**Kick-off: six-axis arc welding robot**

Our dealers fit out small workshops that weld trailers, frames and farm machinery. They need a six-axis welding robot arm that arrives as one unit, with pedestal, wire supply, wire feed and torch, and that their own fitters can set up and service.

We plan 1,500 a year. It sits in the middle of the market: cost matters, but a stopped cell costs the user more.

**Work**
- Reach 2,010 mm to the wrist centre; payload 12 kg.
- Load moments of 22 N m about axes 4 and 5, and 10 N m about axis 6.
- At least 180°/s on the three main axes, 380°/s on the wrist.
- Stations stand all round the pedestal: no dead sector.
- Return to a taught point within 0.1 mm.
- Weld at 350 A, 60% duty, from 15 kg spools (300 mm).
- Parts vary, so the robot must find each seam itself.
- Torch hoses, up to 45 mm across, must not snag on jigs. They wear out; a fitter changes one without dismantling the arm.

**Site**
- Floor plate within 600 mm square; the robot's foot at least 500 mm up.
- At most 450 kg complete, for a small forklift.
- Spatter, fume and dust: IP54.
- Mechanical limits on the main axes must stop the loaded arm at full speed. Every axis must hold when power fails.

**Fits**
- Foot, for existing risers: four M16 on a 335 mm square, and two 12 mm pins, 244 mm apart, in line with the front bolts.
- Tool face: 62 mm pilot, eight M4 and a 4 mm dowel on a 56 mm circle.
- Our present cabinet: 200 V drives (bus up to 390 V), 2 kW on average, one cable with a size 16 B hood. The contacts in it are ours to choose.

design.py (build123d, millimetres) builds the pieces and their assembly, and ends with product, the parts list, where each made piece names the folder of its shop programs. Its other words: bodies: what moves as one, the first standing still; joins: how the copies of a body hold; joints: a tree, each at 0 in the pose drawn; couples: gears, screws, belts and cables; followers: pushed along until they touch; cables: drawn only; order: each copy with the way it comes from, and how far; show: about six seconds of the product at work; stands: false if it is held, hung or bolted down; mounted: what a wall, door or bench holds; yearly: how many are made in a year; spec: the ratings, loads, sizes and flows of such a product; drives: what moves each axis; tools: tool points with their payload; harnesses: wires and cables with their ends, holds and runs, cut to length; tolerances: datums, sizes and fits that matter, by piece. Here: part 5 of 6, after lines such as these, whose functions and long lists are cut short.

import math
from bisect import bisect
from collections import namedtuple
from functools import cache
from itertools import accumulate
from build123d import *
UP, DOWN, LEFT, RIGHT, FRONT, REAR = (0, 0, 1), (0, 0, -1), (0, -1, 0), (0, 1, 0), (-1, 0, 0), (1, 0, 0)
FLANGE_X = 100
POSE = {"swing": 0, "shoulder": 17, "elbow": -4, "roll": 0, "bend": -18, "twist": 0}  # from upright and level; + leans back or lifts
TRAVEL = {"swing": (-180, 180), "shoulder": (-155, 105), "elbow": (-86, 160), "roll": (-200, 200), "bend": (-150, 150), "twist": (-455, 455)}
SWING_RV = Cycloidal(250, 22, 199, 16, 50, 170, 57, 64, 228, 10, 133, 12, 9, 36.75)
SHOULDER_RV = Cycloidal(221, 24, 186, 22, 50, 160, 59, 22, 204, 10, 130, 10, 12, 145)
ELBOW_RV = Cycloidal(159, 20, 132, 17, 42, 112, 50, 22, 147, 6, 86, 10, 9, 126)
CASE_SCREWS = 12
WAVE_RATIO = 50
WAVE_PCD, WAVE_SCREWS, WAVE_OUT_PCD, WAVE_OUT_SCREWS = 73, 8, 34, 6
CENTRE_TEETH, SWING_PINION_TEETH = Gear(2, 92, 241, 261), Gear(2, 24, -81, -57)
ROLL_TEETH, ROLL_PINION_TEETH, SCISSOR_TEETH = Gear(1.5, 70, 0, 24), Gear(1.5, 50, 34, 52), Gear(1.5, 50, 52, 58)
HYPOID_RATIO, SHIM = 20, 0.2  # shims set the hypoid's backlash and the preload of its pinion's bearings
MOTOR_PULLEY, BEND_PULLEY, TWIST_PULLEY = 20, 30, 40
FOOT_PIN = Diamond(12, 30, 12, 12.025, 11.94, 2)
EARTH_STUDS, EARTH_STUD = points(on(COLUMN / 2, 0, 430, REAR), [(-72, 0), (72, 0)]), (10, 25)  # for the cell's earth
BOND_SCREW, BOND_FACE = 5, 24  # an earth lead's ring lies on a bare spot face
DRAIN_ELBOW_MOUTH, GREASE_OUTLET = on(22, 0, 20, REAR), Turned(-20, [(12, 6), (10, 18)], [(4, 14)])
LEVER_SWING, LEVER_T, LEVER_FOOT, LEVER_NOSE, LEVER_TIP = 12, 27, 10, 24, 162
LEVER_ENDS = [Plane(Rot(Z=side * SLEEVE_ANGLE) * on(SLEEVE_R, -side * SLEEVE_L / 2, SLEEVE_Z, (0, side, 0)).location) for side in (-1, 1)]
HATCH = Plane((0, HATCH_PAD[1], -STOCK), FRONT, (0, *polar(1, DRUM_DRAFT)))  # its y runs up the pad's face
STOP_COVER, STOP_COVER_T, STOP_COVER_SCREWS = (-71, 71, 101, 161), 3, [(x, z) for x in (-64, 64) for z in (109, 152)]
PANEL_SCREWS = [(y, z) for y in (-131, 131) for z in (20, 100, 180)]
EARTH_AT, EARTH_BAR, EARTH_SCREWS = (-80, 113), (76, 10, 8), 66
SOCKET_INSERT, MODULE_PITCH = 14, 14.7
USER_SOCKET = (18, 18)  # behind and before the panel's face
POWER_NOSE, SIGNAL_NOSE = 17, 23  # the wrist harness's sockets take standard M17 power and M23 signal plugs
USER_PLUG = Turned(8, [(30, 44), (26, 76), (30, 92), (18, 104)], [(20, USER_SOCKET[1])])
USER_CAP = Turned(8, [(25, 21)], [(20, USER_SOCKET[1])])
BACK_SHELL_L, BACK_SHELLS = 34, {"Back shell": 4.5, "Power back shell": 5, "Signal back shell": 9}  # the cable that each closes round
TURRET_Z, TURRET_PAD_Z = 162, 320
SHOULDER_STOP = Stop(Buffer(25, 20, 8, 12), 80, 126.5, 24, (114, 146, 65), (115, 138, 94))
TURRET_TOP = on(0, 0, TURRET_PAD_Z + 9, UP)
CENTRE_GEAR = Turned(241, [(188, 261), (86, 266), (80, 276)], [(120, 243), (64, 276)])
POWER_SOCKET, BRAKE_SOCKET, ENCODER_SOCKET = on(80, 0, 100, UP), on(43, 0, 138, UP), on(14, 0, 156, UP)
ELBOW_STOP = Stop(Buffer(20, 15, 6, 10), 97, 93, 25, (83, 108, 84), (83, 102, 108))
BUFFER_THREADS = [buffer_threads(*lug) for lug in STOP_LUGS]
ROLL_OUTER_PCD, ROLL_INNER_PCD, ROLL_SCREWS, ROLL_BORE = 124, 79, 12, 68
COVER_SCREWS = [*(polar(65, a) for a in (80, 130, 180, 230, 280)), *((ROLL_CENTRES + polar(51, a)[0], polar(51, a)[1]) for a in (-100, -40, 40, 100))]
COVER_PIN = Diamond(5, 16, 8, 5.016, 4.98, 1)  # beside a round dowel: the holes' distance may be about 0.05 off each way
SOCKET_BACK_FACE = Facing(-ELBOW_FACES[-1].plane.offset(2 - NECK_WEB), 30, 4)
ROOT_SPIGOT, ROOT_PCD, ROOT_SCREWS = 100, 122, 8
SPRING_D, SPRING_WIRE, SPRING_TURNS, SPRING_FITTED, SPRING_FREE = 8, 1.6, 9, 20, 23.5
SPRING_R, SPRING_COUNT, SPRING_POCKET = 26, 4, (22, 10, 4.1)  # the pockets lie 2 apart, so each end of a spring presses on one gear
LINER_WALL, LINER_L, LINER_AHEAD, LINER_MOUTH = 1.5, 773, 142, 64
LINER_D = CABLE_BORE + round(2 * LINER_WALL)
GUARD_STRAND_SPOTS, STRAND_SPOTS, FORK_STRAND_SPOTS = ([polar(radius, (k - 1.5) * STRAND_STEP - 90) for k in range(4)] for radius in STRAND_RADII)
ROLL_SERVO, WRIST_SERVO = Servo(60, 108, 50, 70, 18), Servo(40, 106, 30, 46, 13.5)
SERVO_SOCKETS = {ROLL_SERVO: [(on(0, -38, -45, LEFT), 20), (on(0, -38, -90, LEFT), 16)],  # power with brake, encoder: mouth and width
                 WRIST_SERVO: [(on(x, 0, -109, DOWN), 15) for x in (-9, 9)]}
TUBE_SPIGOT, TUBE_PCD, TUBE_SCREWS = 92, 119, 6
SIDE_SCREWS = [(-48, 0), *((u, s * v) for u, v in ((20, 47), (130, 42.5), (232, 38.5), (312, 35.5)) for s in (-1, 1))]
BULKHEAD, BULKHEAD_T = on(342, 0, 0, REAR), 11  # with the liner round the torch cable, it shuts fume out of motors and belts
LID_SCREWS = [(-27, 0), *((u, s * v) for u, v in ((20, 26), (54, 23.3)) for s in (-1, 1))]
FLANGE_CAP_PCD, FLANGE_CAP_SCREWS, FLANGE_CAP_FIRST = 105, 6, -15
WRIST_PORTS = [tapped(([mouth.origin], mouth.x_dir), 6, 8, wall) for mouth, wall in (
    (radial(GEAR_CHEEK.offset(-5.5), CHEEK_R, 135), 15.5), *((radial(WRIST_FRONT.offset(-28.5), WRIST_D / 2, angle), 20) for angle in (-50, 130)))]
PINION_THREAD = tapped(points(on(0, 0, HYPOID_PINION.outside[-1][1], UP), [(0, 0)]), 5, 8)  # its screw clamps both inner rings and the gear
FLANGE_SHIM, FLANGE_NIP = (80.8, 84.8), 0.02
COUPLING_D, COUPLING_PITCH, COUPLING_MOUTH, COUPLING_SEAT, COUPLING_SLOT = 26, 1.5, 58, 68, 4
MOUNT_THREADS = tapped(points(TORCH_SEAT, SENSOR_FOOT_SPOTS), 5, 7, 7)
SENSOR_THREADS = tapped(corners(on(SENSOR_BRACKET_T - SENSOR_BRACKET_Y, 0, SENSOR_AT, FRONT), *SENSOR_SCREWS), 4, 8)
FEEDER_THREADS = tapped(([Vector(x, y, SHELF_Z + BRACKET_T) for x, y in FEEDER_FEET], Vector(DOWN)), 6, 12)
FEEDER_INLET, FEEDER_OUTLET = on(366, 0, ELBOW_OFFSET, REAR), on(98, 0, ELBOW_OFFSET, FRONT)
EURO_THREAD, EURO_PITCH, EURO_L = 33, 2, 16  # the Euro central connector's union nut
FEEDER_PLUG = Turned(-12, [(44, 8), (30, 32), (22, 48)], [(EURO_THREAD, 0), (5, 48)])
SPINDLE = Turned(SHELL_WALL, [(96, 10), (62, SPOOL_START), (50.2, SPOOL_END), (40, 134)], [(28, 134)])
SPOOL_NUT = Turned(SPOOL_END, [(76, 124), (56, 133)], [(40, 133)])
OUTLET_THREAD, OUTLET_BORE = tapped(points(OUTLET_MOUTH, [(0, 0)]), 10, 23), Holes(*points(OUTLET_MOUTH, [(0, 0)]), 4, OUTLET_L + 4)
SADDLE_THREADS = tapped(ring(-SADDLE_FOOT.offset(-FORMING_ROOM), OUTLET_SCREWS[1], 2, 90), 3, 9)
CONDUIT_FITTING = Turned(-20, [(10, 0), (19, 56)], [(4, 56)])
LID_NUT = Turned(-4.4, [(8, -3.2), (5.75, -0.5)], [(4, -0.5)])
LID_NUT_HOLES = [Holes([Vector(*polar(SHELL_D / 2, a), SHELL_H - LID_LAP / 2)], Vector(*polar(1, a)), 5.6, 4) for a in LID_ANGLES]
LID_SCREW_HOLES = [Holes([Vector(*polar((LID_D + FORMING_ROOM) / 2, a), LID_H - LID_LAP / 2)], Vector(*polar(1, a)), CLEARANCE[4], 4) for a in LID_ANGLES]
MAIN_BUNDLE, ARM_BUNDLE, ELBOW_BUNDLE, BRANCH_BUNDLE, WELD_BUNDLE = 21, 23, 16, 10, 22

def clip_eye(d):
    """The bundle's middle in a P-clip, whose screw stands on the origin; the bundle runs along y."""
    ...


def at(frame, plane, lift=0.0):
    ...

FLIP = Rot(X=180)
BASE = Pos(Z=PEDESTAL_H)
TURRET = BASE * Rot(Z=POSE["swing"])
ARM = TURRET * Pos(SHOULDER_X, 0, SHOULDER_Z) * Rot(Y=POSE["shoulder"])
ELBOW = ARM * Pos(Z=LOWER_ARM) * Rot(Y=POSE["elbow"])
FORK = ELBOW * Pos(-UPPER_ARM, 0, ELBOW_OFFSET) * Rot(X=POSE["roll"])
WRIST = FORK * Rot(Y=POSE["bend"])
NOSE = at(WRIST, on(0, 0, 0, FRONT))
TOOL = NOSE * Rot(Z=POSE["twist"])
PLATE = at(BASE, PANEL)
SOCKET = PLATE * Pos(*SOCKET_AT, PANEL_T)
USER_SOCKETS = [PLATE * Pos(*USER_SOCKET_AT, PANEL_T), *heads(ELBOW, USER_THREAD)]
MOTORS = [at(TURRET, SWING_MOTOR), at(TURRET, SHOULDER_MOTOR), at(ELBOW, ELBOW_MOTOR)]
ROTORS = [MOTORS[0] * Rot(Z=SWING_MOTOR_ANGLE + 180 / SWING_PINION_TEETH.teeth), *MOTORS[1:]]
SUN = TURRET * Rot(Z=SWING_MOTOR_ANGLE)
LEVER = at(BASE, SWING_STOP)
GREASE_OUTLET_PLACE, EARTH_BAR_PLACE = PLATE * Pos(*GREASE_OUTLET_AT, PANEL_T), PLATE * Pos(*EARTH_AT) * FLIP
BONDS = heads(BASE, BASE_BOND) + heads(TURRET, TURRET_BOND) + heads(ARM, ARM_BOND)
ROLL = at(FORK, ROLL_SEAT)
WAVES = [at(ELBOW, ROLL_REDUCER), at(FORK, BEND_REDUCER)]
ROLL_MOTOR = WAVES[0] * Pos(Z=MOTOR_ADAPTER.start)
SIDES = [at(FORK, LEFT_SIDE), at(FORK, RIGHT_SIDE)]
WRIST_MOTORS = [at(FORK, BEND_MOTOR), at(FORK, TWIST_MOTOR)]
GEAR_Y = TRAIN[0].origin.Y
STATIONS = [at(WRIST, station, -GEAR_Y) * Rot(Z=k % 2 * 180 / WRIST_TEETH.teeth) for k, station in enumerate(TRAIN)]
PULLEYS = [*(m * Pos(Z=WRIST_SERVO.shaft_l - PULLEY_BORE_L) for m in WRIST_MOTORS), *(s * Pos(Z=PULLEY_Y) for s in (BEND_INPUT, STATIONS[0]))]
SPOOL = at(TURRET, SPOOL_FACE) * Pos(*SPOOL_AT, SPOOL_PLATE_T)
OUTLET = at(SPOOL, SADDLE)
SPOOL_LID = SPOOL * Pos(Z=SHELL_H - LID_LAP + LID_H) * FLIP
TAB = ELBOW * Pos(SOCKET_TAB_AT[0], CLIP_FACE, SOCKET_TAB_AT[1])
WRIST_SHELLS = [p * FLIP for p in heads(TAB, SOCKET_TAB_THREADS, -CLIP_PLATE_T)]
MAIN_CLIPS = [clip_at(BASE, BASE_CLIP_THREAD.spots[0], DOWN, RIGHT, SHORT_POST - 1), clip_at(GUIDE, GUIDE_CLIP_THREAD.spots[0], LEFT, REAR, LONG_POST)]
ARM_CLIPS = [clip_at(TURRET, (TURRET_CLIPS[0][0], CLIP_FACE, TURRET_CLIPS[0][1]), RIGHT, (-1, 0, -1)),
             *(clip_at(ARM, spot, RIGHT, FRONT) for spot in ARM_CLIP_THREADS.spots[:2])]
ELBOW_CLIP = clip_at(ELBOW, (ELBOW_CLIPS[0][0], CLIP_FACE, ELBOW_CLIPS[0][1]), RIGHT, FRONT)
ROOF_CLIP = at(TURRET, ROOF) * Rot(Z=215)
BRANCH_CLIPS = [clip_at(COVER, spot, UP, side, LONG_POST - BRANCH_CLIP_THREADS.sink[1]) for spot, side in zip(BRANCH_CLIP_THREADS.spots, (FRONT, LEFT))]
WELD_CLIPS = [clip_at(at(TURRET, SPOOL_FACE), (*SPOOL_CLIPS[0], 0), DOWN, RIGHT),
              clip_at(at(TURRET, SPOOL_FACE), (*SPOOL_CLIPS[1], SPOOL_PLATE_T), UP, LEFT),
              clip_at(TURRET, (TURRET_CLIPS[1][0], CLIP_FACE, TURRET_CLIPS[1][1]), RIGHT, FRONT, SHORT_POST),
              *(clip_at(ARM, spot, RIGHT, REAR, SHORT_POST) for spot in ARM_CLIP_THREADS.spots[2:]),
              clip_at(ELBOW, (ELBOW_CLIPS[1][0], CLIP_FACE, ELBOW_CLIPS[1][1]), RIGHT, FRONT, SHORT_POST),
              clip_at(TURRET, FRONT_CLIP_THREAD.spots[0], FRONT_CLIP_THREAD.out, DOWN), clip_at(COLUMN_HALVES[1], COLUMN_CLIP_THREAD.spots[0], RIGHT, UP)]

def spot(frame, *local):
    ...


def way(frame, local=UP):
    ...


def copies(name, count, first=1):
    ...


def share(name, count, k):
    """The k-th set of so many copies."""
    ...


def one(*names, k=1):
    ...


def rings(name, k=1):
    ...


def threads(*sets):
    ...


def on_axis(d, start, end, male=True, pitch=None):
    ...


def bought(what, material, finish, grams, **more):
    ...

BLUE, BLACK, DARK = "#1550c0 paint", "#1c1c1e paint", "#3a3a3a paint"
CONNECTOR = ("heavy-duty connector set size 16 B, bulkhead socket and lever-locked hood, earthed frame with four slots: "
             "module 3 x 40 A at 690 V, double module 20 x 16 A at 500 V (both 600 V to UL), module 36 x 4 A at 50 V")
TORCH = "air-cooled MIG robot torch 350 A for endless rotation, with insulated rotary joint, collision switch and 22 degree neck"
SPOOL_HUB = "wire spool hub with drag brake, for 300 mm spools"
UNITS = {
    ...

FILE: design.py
    **{name: bought(f"timing pulley HTD 3M, {teeth} teeth, 9 mm belt, D-bore 8", "aluminium 6061", "aluminium", teeth ** 2 / 50)
       for name, teeth in (("Motor pulley", MOTOR_PULLEY), ("Bend pulley", BEND_PULLEY), ("Twist pulley", TWIST_PULLEY))},
    "Bend belt": bought("timing belt round-tooth 3 mm, 9 wide, endless, 552 long, 184 teeth", "rubber", "black rubber", 11, flexible=True),
    "Twist belt": bought("timing belt round-tooth 3 mm, 9 wide, endless, 681 long, 227 teeth", "rubber", "black rubber", 13, flexible=True),
    "Grommet": bought("split strain relief grommet for a cable of 4 to 5 mm in an 8 mm hole", "rubber", "black rubber", 0.7),
    "Bore lining": bought("self-adhesive polyamide glide film, 0.5 thick", "PA6", "white plastic", 26),
    "Pinion screw": bought("ultra low head screw M5 x 8, head 12 x 1", "alloy steel", "blackened steel", 2, threads=on_axis(PINION_THREAD.thread, 0, -8)),
    **{name: bought(f"polyurethane stop buffer {b.d} x {b.length}, 95 Shore A, on a steel plate with stud M{b.screw}", "TPU", "black rubber", grams,
                    threads=on_axis(b.screw, 0, -b.stud)) for name, b, grams in (("Shoulder buffer", SHOULDER_STOP.buffer, 22), ("Elbow buffer", ELBOW_STOP.buffer, 11))},
    **{name: bought(f"diamond locating pin, press-fit shank {p.d} p6, head ground to {p.head}, {p.length} long", "hardened steel", "ground steel", grams)
       for name, p, grams in (("Foot diamond pin", FOOT_PIN, 20), ("Cover diamond pin", COVER_PIN, 2))},
    "Lever washer": bought("large washer 6.4 x 18 x 1.6", "steel", "zinc steel", 2.8),
    "Arm washer": bought("hardened washer 10.5 x 22 x 3, 45 HRC", "hardened steel", "blackened steel", 7),
    "Tube root washer": bought("hardened washer 6.4 x 12 x 1.6, 300 HV", "hardened steel", "blackened steel", 1),
    "Scissor washer": bought("large washer 4.3 x 15 x 1", "steel", "zinc steel", 1.3),
    "Scissor spring": bought(f"compression spring {SPRING_WIRE} x {SPRING_D} x {SPRING_FREE} free, ends ground, 46 N/mm", "spring steel", "bright steel", 2.8, flexible=True),
    "Harness seal": bought("split gel grommet for a bundle of 21 mm in a 66 mm hole, IP54", "rubber NBR", "black rubber", 90),
    "Drain elbow": bought("swivelling push-in elbow M8 for 6 mm tube", "brass", "nickel", 18, threads=on_axis(8, 0, -7)),
    "Grease outlet": bought("push-in bulkhead fitting M12 for 6 mm tube, with screw cap", "brass", "nickel", 32, threads=on_axis(12, 0, GREASE_OUTLET.start)),
    "Earth bar": bought("earth bar, 10 screw terminals for 6 mm2", "brass", "brass", 45),
    "Earth stud": bought("weld-on earth stud M10 with collar", "stainless steel 304", "bright steel", 30, threads=on_axis(10, 8, EARTH_STUD[1])),
    "Bond washer": bought("serrated lock washer DIN 6798 A, 5.3 x 10", "steel", "zinc steel", 0.3),
    **{name: bought(f"sealed back shell M20 with gland, for a cable of {d} mm", "aluminium", "nickel", 16, threads=on_axis(20, 0, 14, False))
       for name, d in BACK_SHELLS.items()},
    "Plate spacer": bought("steel spacer 6.6 x 16 x 50", "steel", "zinc steel", 65),
    "Liner bush": bought(f"rubber end bush for a {LINER_D} mm tube in a {LINER_MOUTH} mm hole", "rubber NBR", "black rubber", 15),
    "Wave washer": bought("wave spring washer for bearing 6202, 34.6 x 29 x 0.4, 60 N", "spring steel", "bright steel", 0.9, flexible=True),
    "Lead potting": bought("silicone potting compound", "silicone", "black rubber", 1),
    "Earth washer": bought("serrated lock washer DIN 6798 A, 4.3 x 8", "steel", "zinc steel", 0.2),
    "Pinion shim": bought("bearing shim 18 x 21.8 x 0.2, from a set in steps of 0.02", "steel", "bright steel", 0.1),
    "Flange shim": bought(f"bearing shim {FLANGE_SHIM[0]} x {FLANGE_SHIM[1]} x {SHIM}, from a set in steps of 0.01", "steel", "bright steel", 0.9),
    "Ring shim": bought("shim 56.2 x 84 x 0.2, from the set that comes with the hypoid ring", "steel", "bright steel", 5),
    "Base socket": bought(CONNECTOR, "aluminium", "grey paint", 320),
    "Cable hood": bought(CONNECTOR, "aluminium", "grey paint", 520),
    "User socket": bought("circular panel socket with M20 thread, 4 pins, 60 V, 4 A", "brass", "nickel", 45,
                          threads=on_axis(20, 0, -USER_SOCKET[0]) + on_axis(20, 6, USER_SOCKET[1])),
    **{name: bought(f"circular quick-lock panel socket with M20 thread, {rating}", "brass", "nickel", 45, threads=on_axis(20, 0, -USER_SOCKET[0]))
       for name, rating in (("Power socket", "for an M17 power plug, 6 female contacts and leading earth, 630 V, 14 A"),
                            ("Signal socket", "for an M23 signal plug, 19 pins, 60 V, 4 A"))},
    "User plug": bought("circular cable plug with coupling ring, 4 pins, 60 V, 4 A", "aluminium", "nickel", 90,
                        threads=on_axis(20, USER_PLUG.start, USER_SOCKET[1], False)),
    "User cap": bought("screw cap for a circular socket M20", "aluminium", "nickel", 9, threads=on_axis(20, USER_CAP.start, USER_SOCKET[1], False)),
    "Battery pack": bought("lithium battery pack 3.6 V, 4 Ah, two cells and a fuse in a closed case, with lead", "ABS", "white plastic", 52),
    "Torch mount": bought(TORCH, "aluminium", "black plastic", 1100, threads=threads(MOUNT_THREADS)), "Torch neck": bought(TORCH, "copper", "nickel", 450),
    "Torch swivel": bought(TORCH, "brass", "black plastic", 260, threads=on_axis(COUPLING_D, COUPLING_MOUTH, COUPLING_SEAT, False, COUPLING_PITCH)),
    "Torch coupling": bought("insulated torch cable coupling M26 x 1.5 for 350 A, gas, wire and five signal contacts", "brass", "black plastic", 35,
                             threads=on_axis(COUPLING_D, COUPLING_MOUTH, COUPLING_SEAT, pitch=COUPLING_PITCH)),
    "Feeder plug": bought("insulated Euro central plug for 350 A, with power pin, gas, wire and five signal contacts", "brass", "black plastic", 160,
                          threads=on_axis(EURO_THREAD, FEEDER_PLUG.start, 0, False, EURO_PITCH)),
    "Swivel arm": bought("torque arm for the rotary joint, from the torch's mounting kit", "steel", "zinc steel", 35),
    "Seam finder": bought("laser seam finder, 24 V, 3 W", "aluminium", DARK, 420, threads=threads(SENSOR_THREADS)),
    "Wire feeder": bought("four-roll robot wire feeder with gas valve, 42 V, 150 W", "steel", DARK, 7500, threads=[
        *threads(FEEDER_THREADS),
        {"male": True, "d": EURO_THREAD, "pitch": EURO_PITCH, "from": list(FEEDER_OUTLET.origin), "to": list(FEEDER_OUTLET.offset(-EURO_L).origin)}]),
    "Spool spindle": bought(SPOOL_HUB, "PA6-GF30", "black plastic", 320, threads=on_axis(40, SPOOL_NUT.start, SPINDLE.outside[-1][1], pitch=3)),
    "Spool nut": bought(SPOOL_HUB, "PA6-GF30", "black plastic", 40, threads=on_axis(40, SPOOL_NUT.start, SPOOL_NUT.outside[-1][1], False, 3)),
    "Wire spool": bought("spool S 300 of 1.2 mm welding wire, 15 kg", "steel", "copper", 15700),
    "Lid nut": bought("flanged, knurled press-in insert M4 for plastics", "brass", "brass", 0.7, threads=on_axis(4, LID_NUT.inside[0][1], LID_NUT.start, False)),
    "Conduit fitting": bought("straight quick coupling M10 for 10 mm wire conduit", "brass", "black plastic", 60, threads=on_axis(10, 0, CONDUIT_FITTING.start))}

LARGE_MOTORS = {1: ("Short stator-1", "Short rotor-1", one("Swing pinion")), 2: ("Long stator-1", "Long rotor-1", one("Shoulder input gear")),
                3: ("Short stator-2", "Short rotor-2", one("Elbow input gear"))}  # stator, rotor, what the shaft carries


def motor_fixed(k):
    return [LARGE_MOTORS[k][0], *one("Motor flange", "Motor frame", "Motor shield", "Motor cap", "Motor seal", "Front bearing outer ring",
                                     "Rear bearing outer ring", "Wave washer", "Lead potting", "Brake", "Brake O-ring", "Encoder", "Encoder O-ring", k=k),
            *share("Tie screw", 4, k), *share("Brake screw", 3, k), *share("Encoder screw", 2, k), *share("Cap screw", 4, k), *share("Motor bolt", 4, k)]


def motor_turning(k):
    return [LARGE_MOTORS[k][1], *LARGE_MOTORS[k][2], *one("Motor shaft", "Front bearing inner ring", "Rear bearing inner ring", "Drive key", "Brake key",
                                                          "Brake disc", "Encoder disc", "Encoder hub screw", "Shaft end screw", k=k)]


BODIES = {
    "base": ["Base-1"],
    "turret": [*one("Turret", "Swing reducer case", "Swing O-ring", "Centre bearing outer ring", "Tube seal", "Shoulder reducer case", "Shoulder O-ring",
                    "Spool plate", "Spool shell", "Spool spindle", "Spool nut", "Conduit fitting", "Spool lid", "Cable guide", "Turret clip plate", "Arm clip",
                    "Swing dog", "Harness seal"),
               *motor_fixed(1), *motor_fixed(2), *copies("Swing case screw", CASE_SCREWS), *copies("Shoulder case screw", CASE_SCREWS), *copies("Grease plug", 2),
               *one("Bond screw", "Bond washer", k=2), *copies("Spool plate screw", 3), *copies("Spindle screw", 4), *copies("Spool lid screw", 3), *copies("Guide screw", 4),
               "Short standoff-2", "Long standoff-3", "Main clip-2", *copies("Weld clip", 3), *copies("Clip screw", 2, 2), *copies("Clip screw", 3, 9),
               "Weld clip-7", "Arm clip-4", "Clip screw-15", "Clip screw-17", "Standoff nut-1", *copies("Lid nut", 3), "Wire outlet-1", *copies("Outlet screw", 2)],

    "lower arm": [*one("Lower arm", "Shoulder reducer carrier", "Elbow reducer carrier"), *copies("Hub screw", SHOULDER_RV.out_count),
                  *copies("Head screw", ELBOW_RV.out_count), *copies("Short standoff", 2, 3), *copies("Arm clip", 2, 2), *copies("Weld clip", 2, 4),
                  *copies("Clip screw", 2, 4), *copies("Clip screw", 2, 12), *copies("Carrier O-ring", 2), *copies("Grease plug", 2, 3),
                  *copies("Shoulder buffer", 2), *copies("Elbow buffer", 2), *copies("Arm washer", SHOULDER_RV.out_count + ELBOW_RV.out_count),
                  *one("Bond screw", "Bond washer", k=3)],
    "elbow housing": [*one("Elbow housing", "Elbow reducer case", "Elbow O-ring", "Roll bearing outer ring", "Roll front seal", "Gear cover",
                           "Steady bearing outer ring", "Roll rear seal", "Bore guard", "Circular spline", "Motor adapter", "Roll motor", "Feeder bracket",
                           "Feeder shelf", "Wire feeder", "Elbow clip plate", "Roll retainer", *BACK_SHELLS, "Socket tab", "Power socket", "Signal socket"),
                      "Pin port plug-1", "Feeder plug-1", *share("Grommet", len(STRAND_SPOTS), 2),
                      *copies("Branch clip", 2), *motor_fixed(3), *copies("Elbow case screw", CASE_SCREWS), *copies("Grease plug", 3, 5),
                      *copies("Roll bearing screw", ROLL_SCREWS), *one("Cover dowel", "Cover diamond pin"), *copies("Gear cover screw", len(COVER_SCREWS)),
                      *copies("Guard screw", 4), *share("Spline screw", WAVE_SCREWS, 1), *copies("Roll motor screw", 4),
                      *copies("Bracket screw", 2), *copies("Feeder screw", 4), *copies("Spacer screw", 2), *copies("Plate spacer", 2), *copies("Long standoff", 2),
                      "Short standoff-5", "Elbow clip-1", "Weld clip-6", *copies("Clip screw", 3, 6), "Clip screw-14", "User socket-2", "User cap-1"],
    "upper arm": [*one("Arm tube", "Fork", "Roll bearing inner ring", "Roll shaft", "Roll key", "Roll gear", "Steady bearing inner ring", "Bore lining",
                       "Input cap", "Bend belt", "Twist belt", "Pivot bearing outer ring", "Roll flange", "Roll dowel"),
                  *copies("Roll flange screw", ROLL_SCREWS), *copies("Tube root washer", ROOT_SCREWS), *copies("Tube dowel", 2),
                  *copies("Tube root screw", ROOT_SCREWS), *copies("Fork screw", TUBE_SCREWS), *copies("Side cover", 2),
                  *copies("Side cover screw", 2 * len(SIDE_SCREWS)), *copies("Wrist motor", 2), *copies("Motor plate", 2), *copies("Wrist motor screw", 4),
                  *copies("Motor plate screw", 4), "Circular spline-2", *share("Spline screw", WAVE_SCREWS, 2), *copies("Small grease plug", 2),
                  *one("Bend bearing outer ring", "Fork liner", "Liner bush"), *copies("Blanking plug", 4), *share("Grommet", len(STRAND_SPOTS), 1)],
    "wrist": [*one("Wrist body", "Gear lid", "Pivot", "Pivot bearing inner ring", "Wrist seal", "Flange bearing outer ring", "Flange cap", "Flange seal"),
              "Torch swivel-1", "Torch coupling-1", "Swivel arm-1", *copies("Swivel screw", 2), "Pinion shim-1", *copies("Pinion bearing outer ring", 2),
              "Flexspline-2", *share("Flexspline screw", WAVE_OUT_SCREWS, 2), *copies("Small bearing outer ring", 4), *copies("Lid dowel", 2),
              *copies("Gear lid screw", len(LID_SCREWS)), *copies("Pivot screw", 4), *copies("Flange cap screw", FLANGE_CAP_SCREWS),
              *copies("Small grease plug", 4, 3)],
    "flange": [*one("Tool flange", "Flange bearing inner ring", "Hypoid ring", "Torch adapter", "Torch mount", "Torch neck", "Sensor bracket", "Seam finder"),
               "Flange shim-1", "Ring shim-1", *copies("Hypoid screw", 8), *copies("Adapter screw", 8), *copies("Torch screw", 4), *copies("Sensor screw", 4),
               *copies("Torch dowel", 2), "Sensor foot-1", *copies("Sensor foot screw", 3)],
    "centre gear": [*one("Centre gear", "Swing reducer sun", "Centre bearing inner ring"), *copies("Centre gear screw", 6)],
    "swing rotor": motor_turning(1), "shoulder rotor": motor_turning(2), "elbow rotor": motor_turning(3),
    "roll pinion": [*one("Roll pinion", "Flexspline", "Scissor gear"), *share("Flexspline screw", WAVE_OUT_SCREWS, 1), *copies("Scissor spring", SPRING_COUNT),
                    *copies("Scissor washer", 3), *copies("Scissor screw", 3)],
    "roll rotor": one("Roll motor rotor", "Wave generator", "Generator screw"),
    "bend input": ["Bend shaft-1", "Bend pulley-1", "Wave generator-2", "Generator screw-2", "Pulley screw-3", "Bend bearing inner ring-1"],
    "bend rotor": one("Wrist motor rotor", "Motor pulley", "Pulley screw"),
    "hypoid pinion": ["Hypoid pinion-1", "Pinion screw-1", *one("Wrist gear", "Wrist key", k=3), *copies("Pinion bearing inner ring", 2)],
    "idler": ["Idler shaft-1", *one("Wrist gear", "Wrist key", "Small bearing inner ring", k=2), "Small bearing inner ring-3"],
    "twist input": [*one("Twist shaft", "Wrist gear", "Wrist key", "Small bearing inner ring", "Twist pulley"), "Pulley screw-4", "Small bearing inner ring-4"],
    "twist rotor": one("Wrist motor rotor", "Motor pulley", "Pulley screw", k=2),
    "spool": ["Wire spool-1"], "stop lever": ["Stop lever-1", *copies("Stop post", 2), *copies("Stop sleeve", 2)]}


def seated(name, shaft_copy, housing_copy, k=1):
    return [[ring_copy, mate, "press"] for ring_copy, mate in zip(rings(name, k), (shaft_copy, housing_copy))]


# Screws alone hold the covers, caps and motor flanges; the sealing compound on their faces isn't drawn
JOINS = [
    *([half, other, "weld"] for half in copies("Column half", 2) for other in one("Floor plate", "Top plate")),  # MAG fillets
    ["Column half-1", "Column half-2", "weld"], ["Feeder bracket-1", "Feeder shelf-1", "weld"], *([nut, "Spool shell-1", "press"] for nut in copies("Lid nut", 3)),
    *([dowel, "Wrist body-1", "press"] for dowel in copies("Lid dowel", 2)),
    *([*one(*pair), "press"] for pair in (
        ("Foot dowel", "Top plate"), ("Foot diamond pin", "Top plate"), ("Cover dowel", "Elbow housing"), ("Cover diamond pin", "Elbow housing"),
        ("Tube seal", "Turret"), ("Roll front seal", "Roll retainer"), ("Roll rear seal", "Gear cover"), ("Wrist seal", "Wrist body"),
        ("Flange seal", "Flange cap"), ("Liner bush", "Fork"), ("Fork liner", "Liner bush"), ("Harness seal", "Turret"), ("Swing dog", "Turret"),
        ("Roll gear", "Roll shaft"), ("Roll dowel", "Roll shaft"), ("Tube dowel", "Fork"), ("Roll bearing inner ring", "Roll shaft"),
        ("Steady bearing inner ring", "Roll shaft"), ("Centre bearing inner ring", "Centre gear"), ("Pivot bearing inner ring", "Pivot"),
        ("Bend bearing inner ring", "Bend shaft"), ("Small bearing outer ring", "Wrist body"))),
    *([f"Small grease plug-{k}", seat, "glue"]
      for k, seat in enumerate(one("Input cap", "Input cap", "Gear lid"), 1)),  # screwed in with thread sealant, and out again for greasing
    *(join for k in (1, 2) for join in ([f"Torch dowel-{k}", "Torch adapter-1", "press"], [f"Pinion bearing inner ring-{k}", "Hypoid pinion-1", "press"],
                                        [f"Small bearing inner ring-{k + 1}", "Idler shaft-1", "press"], [f"Earth stud-{k}", f"Column half-{3 - k}", "weld"])),
    ["Tube dowel-2", "Roll flange-1", "press"], ["Sensor bracket-1", "Sensor foot-1", "weld"], ["Socket tab-1", "Elbow clip plate-1", "weld"],
    *([grommet, seat, "press"] for k, seat in enumerate(one("Fork", "Bore guard"), 1) for grommet in share("Grommet", len(STRAND_SPOTS), k)),
    ["Bend bearing outer ring-1", "Input cap-1", "glue"], ["Small bearing outer ring-4", "Pivot-1", "glue"], ["Bore lining-1", "Roll shaft-1", "glue"],
    ["Small bearing inner ring-4", "Twist shaft-1", "press"], *seated("Flange bearing", "Tool flange-1", "Wrist body-1"),
    *(join for k, (stator, rotor, _) in LARGE_MOTORS.items() for join in (
        *seated("Front bearing", *one("Motor shaft", "Motor flange", k=k), k), [*one("Rear bearing inner ring", "Motor shaft", k=k), "press"],
        [*one("Motor seal", "Motor flange", k=k), "press"],
        [stator, f"Motor frame-{k}", "press"], [rotor, f"Motor shaft-{k}", "glue"], [*one("Lead potting", "Motor frame", k=k), "glue"]))]


def axis(name, parent, body, frame, about):
    return {"name": name, "type": "hinge", "on": parent, "moves": body, "at": spot(frame), "axis": way(frame, about),
            "range": [end - POSE[name] for end in TRAVEL[name]]}


def spindle(body, parent, frame):
    return {"name": body, "type": "hinge", "on": parent, "moves": body, "at": spot(frame), "axis": way(frame)}


JOINTS = [
    axis("swing", "base", "turret", TURRET * Pos(Z=TURRET_Z), UP), axis("shoulder", "turret", "lower arm", ARM, RIGHT),
    axis("elbow", "lower arm", "elbow housing", ELBOW, RIGHT), axis("roll", "elbow housing", "upper arm", ROLL, UP),
    axis("bend", "upper arm", "wrist", WRIST, RIGHT), axis("twist", "wrist", "flange", TOOL * Pos(Z=FLANGE_X), UP),
    spindle("centre gear", "turret", SUN * Pos(Z=CENTRE_GEAR.start)), spindle("swing rotor", "turret", MOTORS[0]), spindle("shoulder rotor", "turret", MOTORS[1]),
    spindle("elbow rotor", "elbow housing", MOTORS[2]), spindle("roll pinion", "elbow housing", WAVES[0]), spindle("roll rotor", "elbow housing", ROLL_MOTOR),
    spindle("bend input", "upper arm", PULLEYS[2]), spindle("bend rotor", "upper arm", WRIST_MOTORS[0]), spindle("twist rotor", "upper arm", WRIST_MOTORS[1]),
    *(spindle(body, "wrist", station * Pos(Z=GEAR_Y)) for body, station in zip(("twist input", "idler", "hypoid pinion"), STATIONS)),
    spindle("spool", "turret", SPOOL), {**spindle("stop lever", "base", LEVER), "range": [-LEVER_SWING, LEVER_SWING]}]
FOLLOWERS = [{"joint": "stop lever", "between": ["Stop lever-1", "Swing dog-1"], "pushed": True}]
COUPLES = [
    {"follows": "centre gear", "drive": "swing", "ratio": -SWING_RV.ratio, "between": ["Swing reducer sun-1", "Swing reducer carrier-1"], "unit": True},
    {"follows": "swing rotor", "drive": "centre gear", "ratio": -CENTRE_TEETH.teeth / SWING_PINION_TEETH.teeth, "between": ["Swing pinion-1", "Centre gear-1"]},
    {"follows": "shoulder rotor", "drive": "shoulder", "ratio": -SHOULDER_RV.ratio, "between": ["Shoulder input gear-1", "Shoulder reducer carrier-1"], "unit": True},
    {"follows": "elbow rotor", "drive": "elbow", "ratio": ELBOW_RV.ratio, "between": ["Elbow input gear-1", "Elbow reducer carrier-1"], "unit": True},
    {"follows": "roll pinion", "drive": "roll", "ratio": ROLL_TEETH.teeth / ROLL_PINION_TEETH.teeth, "between": ["Roll pinion-1", "Roll gear-1"]},
    {"follows": "roll rotor", "drive": "roll pinion", "ratio": -WAVE_RATIO, "between": ["Wave generator-1", "Flexspline-1"], "unit": True},
    {"follows": "bend input", "drive": "bend", "ratio": WAVE_RATIO, "between": ["Wave generator-2", "Flexspline-2"], "unit": True},
    {"follows": "bend rotor", "drive": "bend input", "between": ["Motor pulley-1", "Bend pulley-1"], "belt": "Bend belt-1"},
    {"follows": "hypoid pinion", "drive": "twist", "ratio": HYPOID_RATIO, "between": ["Hypoid pinion-1", "Hypoid ring-1"], "unit": True},
    {"follows": "idler", "drive": "hypoid pinion", "ratio": -1, "between": ["Wrist gear-2", "Wrist gear-3"]},
    {"follows": "twist input", "drive": "idler", "ratio": -1, "between": ["Wrist gear-1", "Wrist gear-2"]},
    {"follows": "twist rotor", "drive": "twist input", "between": ["Motor pulley-2", "Twist pulley-1"], "belt": "Twist belt-1"}]
# The controller's ramps keep the tilt on the swing's bearings under their 2,450 N m. The shoulder's peak gives 3,250, and they bear 4,900 for a moment.
DRIVES = [  # motor torque x ratio x efficiency, or the reducer's rating where that is less
    {"joint": "swing", "by": LARGE_MOTORS[1][:2], "rated": 600, "peak": 1600, "speed": 210, "brake": True},
    {"joint": "shoulder", "by": LARGE_MOTORS[2][:2], "rated": 1020, "peak": 2850, "speed": 210, "brake": True},
    {"joint": "elbow", "by": LARGE_MOTORS[3][:2], "rated": 410, "peak": 1030, "speed": 220, "brake": True},
    {"joint": "roll", "by": one("Roll motor", "Roll motor rotor"), "rated": 30, "peak": 70, "speed": 435, "brake": True},
    {"joint": "bend", "by": one("Wrist motor", "Wrist motor rotor"), "rated": 25, "peak": 56, "speed": 435, "brake": True},
    {"joint": "twist", "by": one("Wrist motor", "Wrist motor rotor", k=2), "rated": 12, "peak": 20, "speed": 700, "brake": True, "with": "bend"}]


def put(frame, side, travel, *items):
    """Steps for items that come one after the other from that side of a frame; an item is a copy, a group, or a list of copies."""
    return [{"put": [item] if isinstance(item, str) else item, "from": way(frame, side), "travel": travel} for item in items]


def group(name, first, *steps):
    return {"group": name, "steps": [{"put": [first] if isinstance(first, str) else first}, *steps]}


def motor_build(k):
    (stator, rotor, driven), m, r = LARGE_MOTORS[k], MOTORS[k - 1], ROTORS[k - 1]
    return [group(f"rotor {k}", f"Motor shaft-{k}", *put(m, DOWN, 130, rotor, rings("Front bearing", k)), *put(m, UP, 70, rings("Rear bearing", k))),
            group(f"stator {k}", f"Motor frame-{k}", *put(m, UP, 90, stator)),
            group(f"motor {k}", f"Motor flange-{k}", *put(m, UP, 160, f"@rotor {k}", f"@stator {k}", f"Wave washer-{k}", f"Motor shield-{k}",
                                                          share("Tie screw", 4, k)), {"put": [f"Lead potting-{k}"], "in_place": "poured"},
                  *put(m, DOWN, 60, f"Motor seal-{k}"), *put(r, REAR, 30, one("Drive key", "Brake key", k=k)),
                  *put(m, UP, 80, one("Brake", "Brake disc", k=k), share("Brake screw", 3, k), one("Encoder", "Encoder disc", k=k), f"Encoder hub screw-{k}",
                       share("Encoder screw", 2, k), one("Brake O-ring", "Encoder O-ring", k=k), f"Motor cap-{k}", share("Cap screw", 4, k)),
                  *put(m, DOWN, 80, *driven, f"Shaft end screw-{k}"))]


ROBOT_BUILD = [  # on a stand that leaves the base open from below
    *put(BASE, DOWN, 260, "Tube seal-1", "Swing dog-1", "@swing reducer", copies("Swing case screw", CASE_SCREWS), "@cable tube", "@base",
         copies("Deck screw", SWING_RV.out_count), "Short standoff-1", "Drain elbow-1"),
    *put(TURRET, UP, 200, "Grease plug-1", "@motor 1", share("Motor bolt", 4, 1)),
    *put(TURRET, RIGHT, 120, "@shoulder reducer", copies("Shoulder case screw", CASE_SCREWS)),
    {"put": ["Harness seal-1"], "path": [[0, 0, 26], [40, 20, 0], [150, 0, 0]]},
    *put(TURRET, REAR, 150, "@cable guide"), *put(TURRET, UP, 40, copies("Guide screw", 2)),
    *put(TURRET, RIGHT, 120, "@lower arm", copies("Arm washer", SHOULDER_RV.out_count), copies("Hub screw", SHOULDER_RV.out_count)),
    *put(TURRET, LEFT, 200, "Grease plug-2", "@motor 2", share("Motor bolt", 4, 2)),
    *put(ELBOW, LEFT, 200, "@elbow unit"),
    *put(ELBOW, RIGHT, 100, copies("Arm washer", ELBOW_RV.out_count, SHOULDER_RV.out_count + 1), copies("Head screw", ELBOW_RV.out_count)),
    *put(ELBOW, LEFT, 200, "@motor 3", share("Motor bolt", 4, 3), "User socket-2", "User cap-1"),
    *put(FORK, FRONT, 300, "@upper arm"), *put(FORK, FRONT, 30, *copies("Tube root washer", ROOT_SCREWS), *copies("Tube root screw", ROOT_SCREWS)),
    *put(ELBOW, REAR, 24, "Bore guard-1", copies("Guard screw", 4), share("Grommet", len(STRAND_SPOTS), 2)),
    *put(TURRET, RIGHT, 40, copies("Plate spacer", 2), "Turret clip plate-1", "@clip plate", copies("Guide screw", 2, 3), copies("Spacer screw", 2),
         copies("Short standoff", 4, 2)),
    # The main harness is laid here, and its clips are closed round it.
    *put(ELBOW, DOWN, 20, one("Power back shell", "Signal back shell")), *put(TURRET, RIGHT, 40, "Back shell-1", copies("Arm clip", 3), "Elbow clip-1", copies("Clip screw", 4, 3)),
    *put(ELBOW, REAR, 30, copies("Branch clip", 2), copies("Clip screw", 2, 7)), *put(ROOF_CLIP, UP, 30, "Arm clip-4", "Clip screw-17"),
    *(step for k, clip in enumerate(MAIN_CLIPS, 1) for step in put(clip, UP, 15, *one("Main clip", "Clip screw", k=k))),
    *(step for k, bond in enumerate(BONDS, 1) for step in put(bond, UP, 20, *one("Bond washer", "Bond screw", k=k))),
    *put(PLATE, UP, 60, "@connector plate", copies("Panel screw", len(PANEL_SCREWS)))]
ORDER = [
    {"put": ["Floor plate-1"]}, *put(BASE, UP, 600, "Column half-1", "Column half-2", "Top plate-1", "Foot dowel-1", "Foot diamond pin-1"),
    *put(BASE, REAR, 30, copies("Earth stud", 2), copies("Earth nut", 2)),
    *motor_build(1), *motor_build(2), *motor_build(3),
    group("centre gear", "Centre gear-1", *put(BASE, DOWN, 110, "Swing reducer sun-1", copies("Centre gear screw", 6)), *put(BASE, UP, 30, rings("Centre bearing"))),
    group("swing reducer", one("Swing reducer case", "Swing reducer carrier"), *put(BASE, UP, 130, "Swing O-ring-1", "@centre gear")),
    group("cable tube", "Cable tube-1", *put(BASE, UP, 230, "Tube O-ring-1")),
    group("stop lever", "Stop lever-1", *(step for k, face in enumerate(LEVER_ENDS, 1) for step in put(LEVER, face.z_dir, 20, *one("Stop post", "Stop sleeve", k=k)))),
    group("base", "Base-1", *put(BASE, UP, 120, "@stop lever", "Lever washer-1", "Lever screw-1", "Deck bush-1", "Drain O-ring-1"),
          *put(BASE, HATCH.z_dir, 30, "Stop cover-1", copies("Stop cover screw", len(STOP_COVER_SCREWS)))),
    group("cable guide", "Cable guide-1", *put(TURRET, LEFT, 30, "Long standoff-3"), *put(TURRET, RIGHT, 20, "Standoff nut-1")),
    group("shoulder reducer", one("Shoulder reducer case", "Shoulder reducer carrier"), *put(TURRET, LEFT, 40, "Shoulder O-ring-1")),
    group("lower arm", "Lower arm-1", *put(ARM, LEFT, 20, copies("Carrier O-ring", 2)), *put(ARM, RIGHT, 80, copies("Grease plug", 2, 3)),
          *(step for name, pair in zip(("Shoulder buffer", "Elbow buffer"), BUFFER_THREADS) for k, thread in enumerate(pair, 1)
            for step in put(ARM, thread.out, 20, f"{name}-{k}"))),
    group("elbow reducer", one("Elbow reducer case", "Elbow reducer carrier"), *put(ELBOW, LEFT, 40, "Elbow O-ring-1")),
    group("roll motor", one("Roll motor", "Roll motor rotor"), *put(ELBOW, FRONT, 30, "Motor adapter-1", "Wave generator-1", "Generator screw-1"),
          *put(ELBOW, REAR, 130, copies("Roll motor screw", 4))),
    group("roll pinion", "Roll pinion-1",
          *put(ELBOW, FRONT, 20, copies("Scissor spring", SPRING_COUNT), "Scissor gear-1", copies("Scissor washer", 3), copies("Scissor screw", 3))),
    group("gear cover", "Gear cover-1", *put(ELBOW, FRONT, 40, "Roll rear seal-1"), *put(ELBOW, REAR, 50, one("Circular spline", "Flexspline")),
          *put(ELBOW, FRONT, 30, "@roll pinion"),
          *put(ELBOW, REAR, 150, share("Flexspline screw", WAVE_OUT_SCREWS, 1), "@roll motor", share("Spline screw", WAVE_SCREWS, 1))),
    group("roll shaft", "Roll shaft-1", *put(ROLL, DOWN, 20, rings("Roll bearing"), "Roll dowel-1"), *put(ROLL, REAR, 20, "Roll key-1")),
    group("roll flange", "Roll flange-1", *put(ROLL, DOWN, 20, "Tube dowel-2")),
    group("elbow unit", "Elbow housing-1", *put(ELBOW, RIGHT, 100, "@elbow reducer", copies("Elbow case screw", CASE_SCREWS)),
          *put(ELBOW, DOWN, 30, "Grease plug-5"), *put(ELBOW, LEFT, 30, copies("Grease plug", 2, 6)),
          *put(ELBOW, FRONT, 250, "@roll shaft", "Roll retainer-1", copies("Roll bearing screw", ROLL_SCREWS), "Roll front seal-1", "@roll flange",
               copies("Roll flange screw", ROLL_SCREWS), "Bore lining-1"),
          *put(ELBOW, REAR, 90, "Roll gear-1", rings("Steady bearing"), "Cover dowel-1", "Cover diamond pin-1", "@gear cover",
               copies("Gear cover screw", len(COVER_SCREWS)), copies("Long standoff", 2)), *put(ELBOW, FRONT, 30, "Pin port plug-1")),
    group("spindle", "Tool flange-1", *put(TOOL, DOWN, 50, "Flange shim-1", rings("Flange bearing"), "Ring shim-1", "Hypoid ring-1", copies("Hypoid screw", 8))),
    group("hypoid pinion", "Hypoid pinion-1", *put(WRIST, RIGHT, 30, rings("Pinion bearing")), *put(STATIONS[2], REAR, 10, "Wrist key-3"),
          *put(WRIST, RIGHT, 30, "Wrist gear-3", rings("Pinion bearing", 2), "Pinion screw-1")),
    group("idler", "Idler shaft-1", *put(STATIONS[1], REAR, 10, "Wrist key-2"), *put(WRIST, RIGHT, 30, "Wrist gear-2", rings("Small bearing", 3)),
          *put(WRIST, LEFT, 30, rings("Small bearing", 2))),
    group("wrist", "Wrist body-1", *put(WRIST, RIGHT, 40, "@hypoid pinion", "@idler", rings("Small bearing"), "Wrist gear-1", copies("Lid dowel", 2),
                                        "Pinion shim-1", "Gear lid-1", copies("Gear lid screw", len(LID_SCREWS)), "Small grease plug-3"),
          *(step for k, port in enumerate(WRIST_PORTS, 4) for step in put(WRIST, port.out, 15, f"Small grease plug-{k}")),
          *put(NOSE, UP, 60, "Wrist seal-1", "@spindle", "Flange cap-1", copies("Flange cap screw", FLANGE_CAP_SCREWS), "Flange seal-1"),
          *put(NOSE, DOWN, 70, "Swivel arm-1", copies("Swivel screw", 2))),
    group("pivot", "Pivot-1", *put(FORK, LEFT, 20, rings("Pivot bearing"))),
    group("twist shaft", "Twist shaft-1", *put(FORK, RIGHT, 30, rings("Small bearing", 4)), *put(STATIONS[0], REAR, 10, "Wrist key-1")),
    group("bend input", "Input cap-1", *put(FORK, LEFT, 20, rings("Bend bearing"), copies("Small grease plug", 2)),
          *put(FORK, RIGHT, 30, "Bend shaft-1", "Wave generator-2", "Generator screw-2")),
    *(group(f"wrist motor {k}", one("Wrist motor", "Wrist motor rotor", k=k),
            *put(m, UP, 30, f"Motor plate-{k}", share("Wrist motor screw", 2, k), f"Motor pulley-{k}", f"Pulley screw-{k}")) for k, m in enumerate(WRIST_MOTORS, 1)),
    group("upper arm", "Fork-1", *put(FORK, REAR, 170, "Fork liner-1"), *put(FORK, FRONT, 120, "Liner bush-1", "@wrist"),
          *put(FORK, LEFT, 30, share("Blanking plug", 2, 1)), *put(FORK, RIGHT, 30, share("Blanking plug", 2, 2)),
          *put(FORK, LEFT, 130, one("Circular spline", "Flexspline", k=2), share("Flexspline screw", WAVE_OUT_SCREWS, 2), "@bend input",
               share("Spline screw", WAVE_SCREWS, 2), "Bend pulley-1", "Pulley screw-3", "@wrist motor 1", share("Motor plate screw", 2, 1)),
          *put(FORK, RIGHT, 130, "@pivot", copies("Pivot screw", 4), "@twist shaft", "Twist pulley-1",
               "Pulley screw-4", "@wrist motor 2", share("Motor plate screw", 2, 2)),
          {"put": ["Bend belt-1", "Twist belt-1"], "in_place": "wound"},  # each is slipped on with its motor's pulley, and then tightened
          # The wrist harness is plugged in here, and laid along the liner; a grommet is closed round each strand and pressed home.
          *put(FORK, REAR, 30, share("Grommet", len(STRAND_SPOTS), 1), "Tube dowel-1"),
          *put(FORK, REAR, 680, "Arm tube-1"), *put(FORK, REAR, 40, *copies("Fork screw", TUBE_SCREWS)),
          *(step for k, side in enumerate(SIDES, 1) for step in put(side, UP, 40, f"Side cover-{k}", share("Side cover screw", len(SIDE_SCREWS), k)))),
    group("connector plate", "Connector plate-1",
          *put(PLATE, DOWN, 30, copies("Board standoff", 4), "Junction board-1", copies("Board screw", 4), "Battery pack-1", copies("Battery screw", 2),
               "Earth bar-1", copies("Earth washer", 2), copies("Earth screw", 2)),
          *put(PLATE, UP, 50, "Base socket-1", copies("Socket screw", 4), "User socket-1", "Grease outlet-1"), *put(PLATE, DOWN, 30, "Outlet nut-1")),
    group("clip plate", "Elbow clip plate-1", *put(TAB, RIGHT, 20, "Socket tab-1"), *put(TAB, UP, 30, "Power socket-1", "Signal socket-1")),
    group("robot", "Turret-1", *ROBOT_BUILD),
    *put(BASE, UP, 60, "@robot", *copies("Foot washer", 4), *copies("Foot bolt", 4)), *put(PLATE, UP, 60, "Cable hood-1", "User plug-1"),
    group("feeder seat", "Feeder bracket-1", *put(ELBOW, UP, 30, "Feeder shelf-1")),
    *put(ELBOW, REAR, 60, "@feeder seat", copies("Bracket screw", 2)), *put(ELBOW, UP, 60, "Wire feeder-1"), *put(ELBOW, DOWN, 30, copies("Feeder screw", 4)),
    group("spool shell", "Spool shell-1", *(step for k, hole in enumerate(LID_NUT_HOLES, 1) for step in put(SPOOL, -hole.out, 10, f"Lid nut-{k}")),
          *put(OUTLET, RIGHT, 20, "Wire outlet-1"), *put(OUTLET, SADDLE_THREADS.out, 20, copies("Outlet screw", 2))),
    *put(TURRET, LEFT, 160, "Spool plate-1", copies("Spool plate screw", 3), "@spool shell", "Spool spindle-1",
         copies("Spindle screw", 4), "Wire spool-1", "Spool nut-1", "Spool lid-1"),
    *(step for k, hole in enumerate(LID_SCREW_HOLES, 1) for step in put(SPOOL_LID, hole.out, 20, f"Spool lid screw-{k}")),
    *put(OUTLET, OUTLET_THREAD.out, 30, "Conduit fitting-1"),
    # The welding bundle is laid here, and its clips are closed round it.
    *(step for k, clip in enumerate(WELD_CLIPS, 1) for step in put(clip, UP, 30, f"Weld clip-{k}", f"Clip screw-{k + 8}")),
    group("torch adapter", "Torch adapter-1", *put(TOOL, DOWN, 20, "Torch dowel-1"), *put(TOOL, UP, 20, "Torch dowel-2")),
    group("sensor bracket", "Sensor foot-1", *put(TOOL, UP, 20, "Sensor bracket-1")),
    *put(TOOL, UP, 80, "@torch adapter", copies("Adapter screw", 8), one("Torch mount", "Torch swivel", "Torch neck"), copies("Torch screw", 4)),
    {"put": ["@sensor bracket"], "path": [[8 * v for v in way(TOOL)], [60 * v for v in way(TOOL, FRONT)]]},
    *put(TOOL, UP, 130, *copies("Sensor foot screw", 3), "Seam finder-1"), *put(TOOL, FRONT, 20, copies("Sensor screw", 4)),
    # The torch cable is pushed through the liner from behind, coupling first, and is screwed on at both ends.
    *put(NOSE, DOWN, 25, "Torch coupling-1"), *put(ELBOW, FRONT, 25, "Feeder plug-1")]


# ---------------------------------------------------------------- wiring
# Drives, supplies and the two-channel stop circuit stand in the controller's cabinet; a stop cuts the drives, and the brakes close.
# 200 V, three phases and earth from each drive: axes 1 to 3 take 9.8, 15.1 and 9.8 A (peaks 26, 42 and 26), axes 4 to 6 take 1.6 A (peak 5.8).
# The peaks last under half a second; wires and plugs are sized for the steady current.
# The drives switch their DC bus, 390 V at most, on to the phases: each contact in a phase is rated 500 V or more.
# 24 V, 2.1 A from the brake unit: one output to each brake. Both reach the motors by the controller cable and the main harness.
# Earth goes from the connector's frame to a bar, and from there to each motor, the base, the turret and the lower arm.
# Elbow housing and fork are earthed by the bare seats of their motors.
# 5 V, 0.75 A and six serial pairs from the servo board: to the junction board, and on by one screened cable to each encoder.
# 3.6 V, 0.1 mA from the battery pack: through the junction board to the encoders' turn counters.
# From the welder, by the welding bundle: 350 A at 60% of the cycle (270 A r.m.s.), gas, 42 V and 3.6 A for the feeder's motor,
# and 24 V for its gas valve. The work's own return cable closes the welding circuit.
# The torch cable, a wearing part with its copper laid round the wire's liner and the gas, carries these on,
# with the lines of the collision switch and of the seam finder.

def end(copy, by, frame, **more):
    return {"on": copy, "by": by, "at": spot(frame), "out": way(frame), **more}


def clipped(copy, frame, d, screw):
    return {"by": copy, "at": spot(frame, *clip_eye(d)), "along": way(frame, RIGHT), "after": f"Clip screw-{screw}"}


def breakout(frame, where, along):
    return {"at": spot(frame, *where), "along": way(frame, along)}


def led(frame, *spots):
    return [spot(frame, *p) for p in spots]


def run(cover, *via):
    return {"via": list(via), "cover": cover}


AXES = range(1, 7)
# Of the base socket: contacts, amps, slots from the frame's middle. The 16 A module fills the two middle slots
MODULES = {"40 A module": (3, 40, -1.5), "16 A module": (20, 16, 0), "signal module": (36, 4, 1.5)}
BASE_CONTACTS = sum(contacts for contacts, *_ in MODULES.values())
MOTOR_LEADS = {1: ("2.5 mm2", 9.8, "16 A module", 0), 2: ("4 mm2", 15.1, "40 A module", 0), 3: ("2.5 mm2", 9.8, "16 A module", 3),
               **{k: ("AWG20", 1.6, "16 A module", 3 * (k - 2)) for k in (4, 5, 6)}}  # size, amps, module, contacts before its own
TRUNKS = {"J7": (1, 2, 3), "J10": (4, 5, 6)}  # the board's sockets toward the controller, and their axes
WRIST_AXES = (5, 6)
SMALL_MOTORS = {4: ("Roll motor-1", ROLL_MOTOR, ROLL_SERVO), 5: ("Wrist motor-1", WRIST_MOTORS[0], WRIST_SERVO), 6: ("Wrist motor-2", WRIST_MOTORS[1], WRIST_SERVO)}
EXITS = {1: way(TURRET, RIGHT), 2: way(TURRET, UP), 3: way(ELBOW, UP), 4: way(ELBOW, (-0.5, 1, 0)), 5: way(FORK, DOWN), 6: way(FORK, DOWN)}
COLOURS = ("brown", "white", "blue", "black", "grey", "pink", "violet", "orange", "red")


def motor_ends(k):
    """The angled plugs of a motor. Those for its phases are rated 630 V (M17 and M23 power) or 600 V to UL (Micro-Fit)."""
    if k in LARGE_MOTORS:
        m = MOTORS[k - 1]
        return {f"power {k}": end(LARGE_MOTORS[k][0], "M23 4" if k == 2 else "M17 4", at(m, POWER_SOCKET), exit=EXITS[k]),
                f"brake {k}": end(f"Brake-{k}", "M8 3", at(m, BRAKE_SOCKET), exit=EXITS[k]),
                f"encoder {k}": end(f"Encoder-{k}", "M12 8", at(m, ENCODER_SOCKET), exit=EXITS[k])}
    copy, m, servo = SMALL_MOTORS[k]
    plugs = ("M17 7", "M12 8") if servo is ROLL_SERVO else ("Micro-Fit 2x3", "JST GH 7")
    return {f"{name} {k}": end(copy, by, at(m, mouth), exit=EXITS[k], row=way(m, UP if servo is ROLL_SERVO else REAR), keyed="by length and label")
            for name, by, (mouth, _) in zip(("power", "encoder"), plugs, SERVO_SOCKETS[servo])}


def motor_leads(k):
    """For each wire of a motor and its brake: net, contact in the base, contact at the motor, size and colour, amps."""
    size, amps, module, before = MOTOR_LEADS[k]
    brake, pin, brake_amps = (f"brake {k}", 0, 0.42) if k in LARGE_MOTORS else (f"power {k}", 4, 0.28)
    return [*([f"{phase}{k}", f"{module}.{before + n}", f"power {k}.{n}", f"{size} {colour} PTFE 600 V", amps]
              for n, (phase, colour) in enumerate(zip("UVW", ("red", "white", "black")), 1)),
            ["PE", f"earth bar.{k}", f"power {k}.4", f"{size} green-yellow PTFE"],
            *([f"BRAKE{k}{pole}", f"signal module.{2 * (k - 1) + n}", f"{brake}.{pin + n}", f"AWG24 {colour} PTFE", brake_amps]
              for n, (pole, colour) in enumerate(zip("PN", ("yellow", "blue")), 1))]


def encoder_nets(k):
    return ["ARM5V" if k in LARGE_MOTORS else "WRIST5V", "GND", "VBAT", "GND", "SCREEN", f"DATA{k}P", f"DATA{k}N"]


def trunk_nets(axes):
    return ["VIN", "GND", "SCREEN", *(net for k in axes[::-1] for net in encoder_nets(k)[-2:])]


def cable(kind, start, finish, nets, amps, first=1, last_first=1, **more):
    """Its first two cores are the supply, and the others carry signals. first, last_first: the first core's pin at each end."""
    cores = [[net, str(first + n), str(last_first + n), COLOURS[n], amps if n < 2 else 0.1] for n, net in enumerate(nets)]
    return {"kind": kind, "from": start, "to": finish, "cores": cores, **more}


def encoder_cable(k, start, finish, **pins):
    """Three twisted pairs, and the screen's drain wire on a pin of its own."""
    return cable("7x0.14 screened twisted-pair robot cable", start, finish, encoder_nets(k), 0.13, d=4.4, **pins)


def bond(k, frame, out):
    return {**end(f"Bond screw-{k}", f"ring M{BOND_SCREW}", BONDS[k - 1]), "out": way(frame, out), "row": way(BONDS[k - 1])}


USER_NETS = ["USER1", "USER2", "USER3", "USER4"]
USER_BACKS = [p * Pos(Z=-USER_SOCKET[0]) * FLIP for p in USER_SOCKETS]
LARGE_PLUGS = ("power", "brake", "encoder")
SOCKET_BACK = SOCKET * Pos(Z=-SOCKET_INSERT) * FLIP
WRIST_LEADS = [lead for k in WRIST_AXES for lead in motor_leads(k)]
WRIST_PLUGS = {"wrist power": ("Power", f"M{POWER_NOSE} 7"), "wrist signal": ("Signal", f"M{SIGNAL_NOSE} 19")}  # the upper arm comes off at these
WRIST_SIGNAL_PINS = dict(zip(WRIST_AXES, (1, 8)))
# The power socket carries only the six phases and their earth; the brakes' 24 V go through the signal socket, as in the base.
WRIST_CONTACTS = {**{f"{phase}{k}": f"wrist power.{pin + 3 * n}" for n, k in enumerate(WRIST_AXES) for pin, phase in enumerate("UVW", 1)},
                  **{f"BRAKE{k}{pole}": f"wrist signal.{pin + 2 * n}" for n, k in enumerate(WRIST_AXES) for pin, pole in enumerate("PN", 15)}}
WRIST_EARTH = ("wrist power.7", "1 mm2 green-yellow PTFE")
EARTH_SPLICE_Z = 92  # above the socket's seat: a crimped and sealed splice behind the plug takes the earth on to both motors
# The harness is led down through the swing axis before its contacts go into their housings. From the deck's clip to the seal its wires lie loose
# in a sleeve, in a turn under the deck that winds and unwinds with the swing. Outside the castings it runs in conduit;
# the joints' loops and the motors' branches have a closed, insulating sleeve of silicone on glass, which sheds spatter.
# The runs behind the connector plate are long enough to draw it 60 out and tilt it, to reach the battery and the board.
MAIN_HARNESS = {
    "name": "Main harness", "after": "Short standoff-5",

    "ends": {**{name: end("Base socket-1", f"heavy-duty {contacts}", SOCKET_BACK * Pos(Y=slots * MODULE_PITCH), drawn="Base socket-1", amps=amps,
                          fitted_in_place=True) for name, (contacts, amps, slots) in MODULES.items()},
             "frame": end("Base socket-1", "ferrule", SOCKET_BACK * Pos(Y=-2.4 * MODULE_PITCH)),
             "earth bar": end("Earth bar-1", "ferrule", EARTH_BAR_PLACE * Pos(Z=EARTH_BAR[2]), pitch=5.5, row=way(PLATE, REAR)),
             "base bond": bond(1, BASE, REAR), "turret bond": bond(2, TURRET, REAR), "arm bond": bond(3, ARM, DOWN),
             **{ref: {"board": "Junction board-1", "ref": ref, "keyed": "by label", "fitted_in_place": True} for ref in (*(f"J{k}" for k in AXES), *TRUNKS)},
             "user 1": end("User socket-1", "solder", USER_BACKS[0], pitch=2.5, row=way(USER_BACKS[0], REAR)),
             "user 2": end("User socket-2", "M17 4", at(ELBOW, SOCKET_BACK_FACE.plane, BACK_SHELL_L), drawn="Back shell-1"),
             **{name: plug for k in AXES if k not in WRIST_AXES for name, plug in motor_ends(k).items()},
             **{name: end(f"{kind} socket-1", by, shell * Pos(Z=BACK_SHELL_L), drawn=f"{kind} back shell-1", fitted_in_place=True)
                for (name, (kind, by)), shell in zip(WRIST_PLUGS.items(), WRIST_SHELLS)}},
    "holds": {"deck": clipped("Main clip-1", MAIN_CLIPS[0], MAIN_BUNDLE, 1), "guide": clipped("Main clip-2", MAIN_CLIPS[1], MAIN_BUNDLE, 2),
              "seal": {"by": "Harness seal-1", **breakout(at(TURRET, TURRET_TOP), (0, 0, -10), UP)},
              **{f"arm {k}": clipped(f"Arm clip-{k}", clip, ARM_BUNDLE, k + 2) for k, clip in enumerate(ARM_CLIPS, 1)},
              "arm 4": clipped("Elbow clip-1", ELBOW_CLIP, ELBOW_BUNDLE, 6),
              "roof": clipped("Arm clip-4", ROOF_CLIP, ARM_BUNDLE, 17), "cover": clipped("Branch clip-2", BRANCH_CLIPS[1], BRANCH_BUNDLE, 8),
              "panel": breakout(BASE, (165, 0, 75), (0.7, -0.7, 0)), "board": breakout(BASE, (158, -94, 42), (1, -0.7, 0)),
              "shoulder": breakout(TURRET, (-50, -150, 610), (-0.7, -0.7, -0.3)), "elbow": breakout(ELBOW, (20, -115, 95), (0.4, -0.4, -1))},
    "runs": [*([name, 100, "panel"] for name in MODULES), ["earth bar", 135, "panel"], run("braid", "panel", 185, *led(BASE, (135, 50, 55)), "deck"),
             run("tape", "board", 138, "deck"), *([f"J{k}", 96 if k < 4 else 100, "board"] for k in AXES), ["user 1", 290, "deck"],
             *(["signal module", 165, ref] for ref in TRUNKS), ["frame", 95, "earth bar"], ["earth bar", 270, "base bond"],
             run("sleeve", "deck", 790, *led(BASE, (20, -60, 35), (-70, -90, 30), (-125, 0, 25), (-85, 70, 20), (-25, 50, 22), (0, 4, 80), (0, 0, 200)), "seal"),
             run("sleeve", "seal", 86, "guide"), ["guide", 245, *led(TURRET, (45, 15, 450), (105, 28, 380)), "turret bond"],
             *(run("sleeve", "guide", length, *led(TURRET, (50, -15, 490)), f"{plug} 1") for plug, length in zip(LARGE_PLUGS, (225, 200, 200))),
             run("sleeve", "guide", 335, *led(TURRET, (25, -20, 520), (10, -80, 600)), "shoulder"),
             *(run("sleeve", "shoulder", length, f"{plug} 2") for plug, length in zip(LARGE_PLUGS, (105, 135, 160))),
             run("conduit 17", "guide", 410, *led(TURRET, (55, 8, 462), (125, 20, 420), (158, 55, 325)), "roof", 208, *led(TURRET, (45, 205, 278)), "arm 1"),
             run("sleeve", "arm 1", 500, *led(TURRET, (-150, 225, 480)), "arm 2"), run("conduit 17", "arm 2", 303, "arm 3"),
             run("sleeve", "arm 3", 470, *led(ARM, (10, 225, 760)), "arm 4"),
             ["arm 2", 150, *led(ARM, (0, 225, 270), (20, 225, 225)), "arm bond"],
             run("sleeve", "arm 4", 235, *led(ELBOW, (-105, 170, 140), (-65, 100, 138)), "cover", 190, "elbow"),
             *(run("sleeve", "elbow", length, f"{plug} 3") for plug, length in zip(LARGE_PLUGS, (115, 100, 110))),
             run("sleeve", "arm 4", 260, "power 4"), ["arm 4", 280, "encoder 4"],
             ["arm 4", 245, *led(ELBOW, (-115, 160, 135), (-130, 90, 85)), "user 2"],
             run("sleeve", "arm 4", 88, "wrist power"), run("sleeve", "arm 4", 118, "wrist signal")],
    "wires": [*(lead for k in AXES if k not in WRIST_AXES for lead in motor_leads(k)),
              *([net, start, WRIST_CONTACTS[net], *rest] for net, start, _, *rest in WRIST_LEADS if net != "PE"), ["PE", "earth bar.5", *WRIST_EARTH],
              *(["PE", f"earth bar.{n}", f"{link} bond.1", "4 mm2 green-yellow PTFE"] for n, link in enumerate(("base", "turret", "arm"), 7)),
              ["PE", "frame.1", "earth bar.10", "6 mm2 green-yellow PTFE"]],
    "cables": [*(encoder_cable(k, f"J{k}", f"encoder {k}") for k in AXES if k not in WRIST_AXES),
               *(encoder_cable(k, f"J{k}", "wrist signal", last_first=pin) for k, pin in WRIST_SIGNAL_PINS.items()),
               *(cable("9x0.14 screened twisted-pair cable", "signal module", ref, trunk_nets(axes), 0.38, pin, d=4.8) for (ref, axes), pin in zip(TRUNKS.items(), (19, 28))),
               cable("4x0.25 robot cable", "user 1", "user 2", USER_NETS, 1, d=4.4)]}
# From the gear cover on it runs as four sleeved strands, each gripped in the guard and in the fork. Between these they wind side by side
# round the liner as the arm rolls, in a gap 2 wider than they are, where they cannot cross, and never meet the torch cable.
STRANDS = {"power 6": (125, 110), "encoder 6": (118, 120), "encoder 5": (110, 150), "power 5": (100, 160)}  # lengths from the clip, and to the motor
STRAND_L, STRAND_WAVE = 656, 55  # between the grommets; the slack lies in a wave of so many degrees round the liner


def strand_run(k, name):
    (to_guard, to_motor), front, rear = STRANDS[name], BULKHEAD.origin.X, BULKHEAD.origin.X - LINER_AHEAD + LINER_L
    wave = [spot(FORK * Rot(X=STRAND_WAVE * turned), rear + (front - rear) * n / 8, *STRAND_SPOTS[k])
            for n, turned in enumerate((0.35, 1, 0.85, 0, -0.85, -1, -0.35), 1)]
    return run("sleeve", "cover", to_guard, f"guard {name}", STRAND_L, *wave, f"fork {name}", to_motor, name)
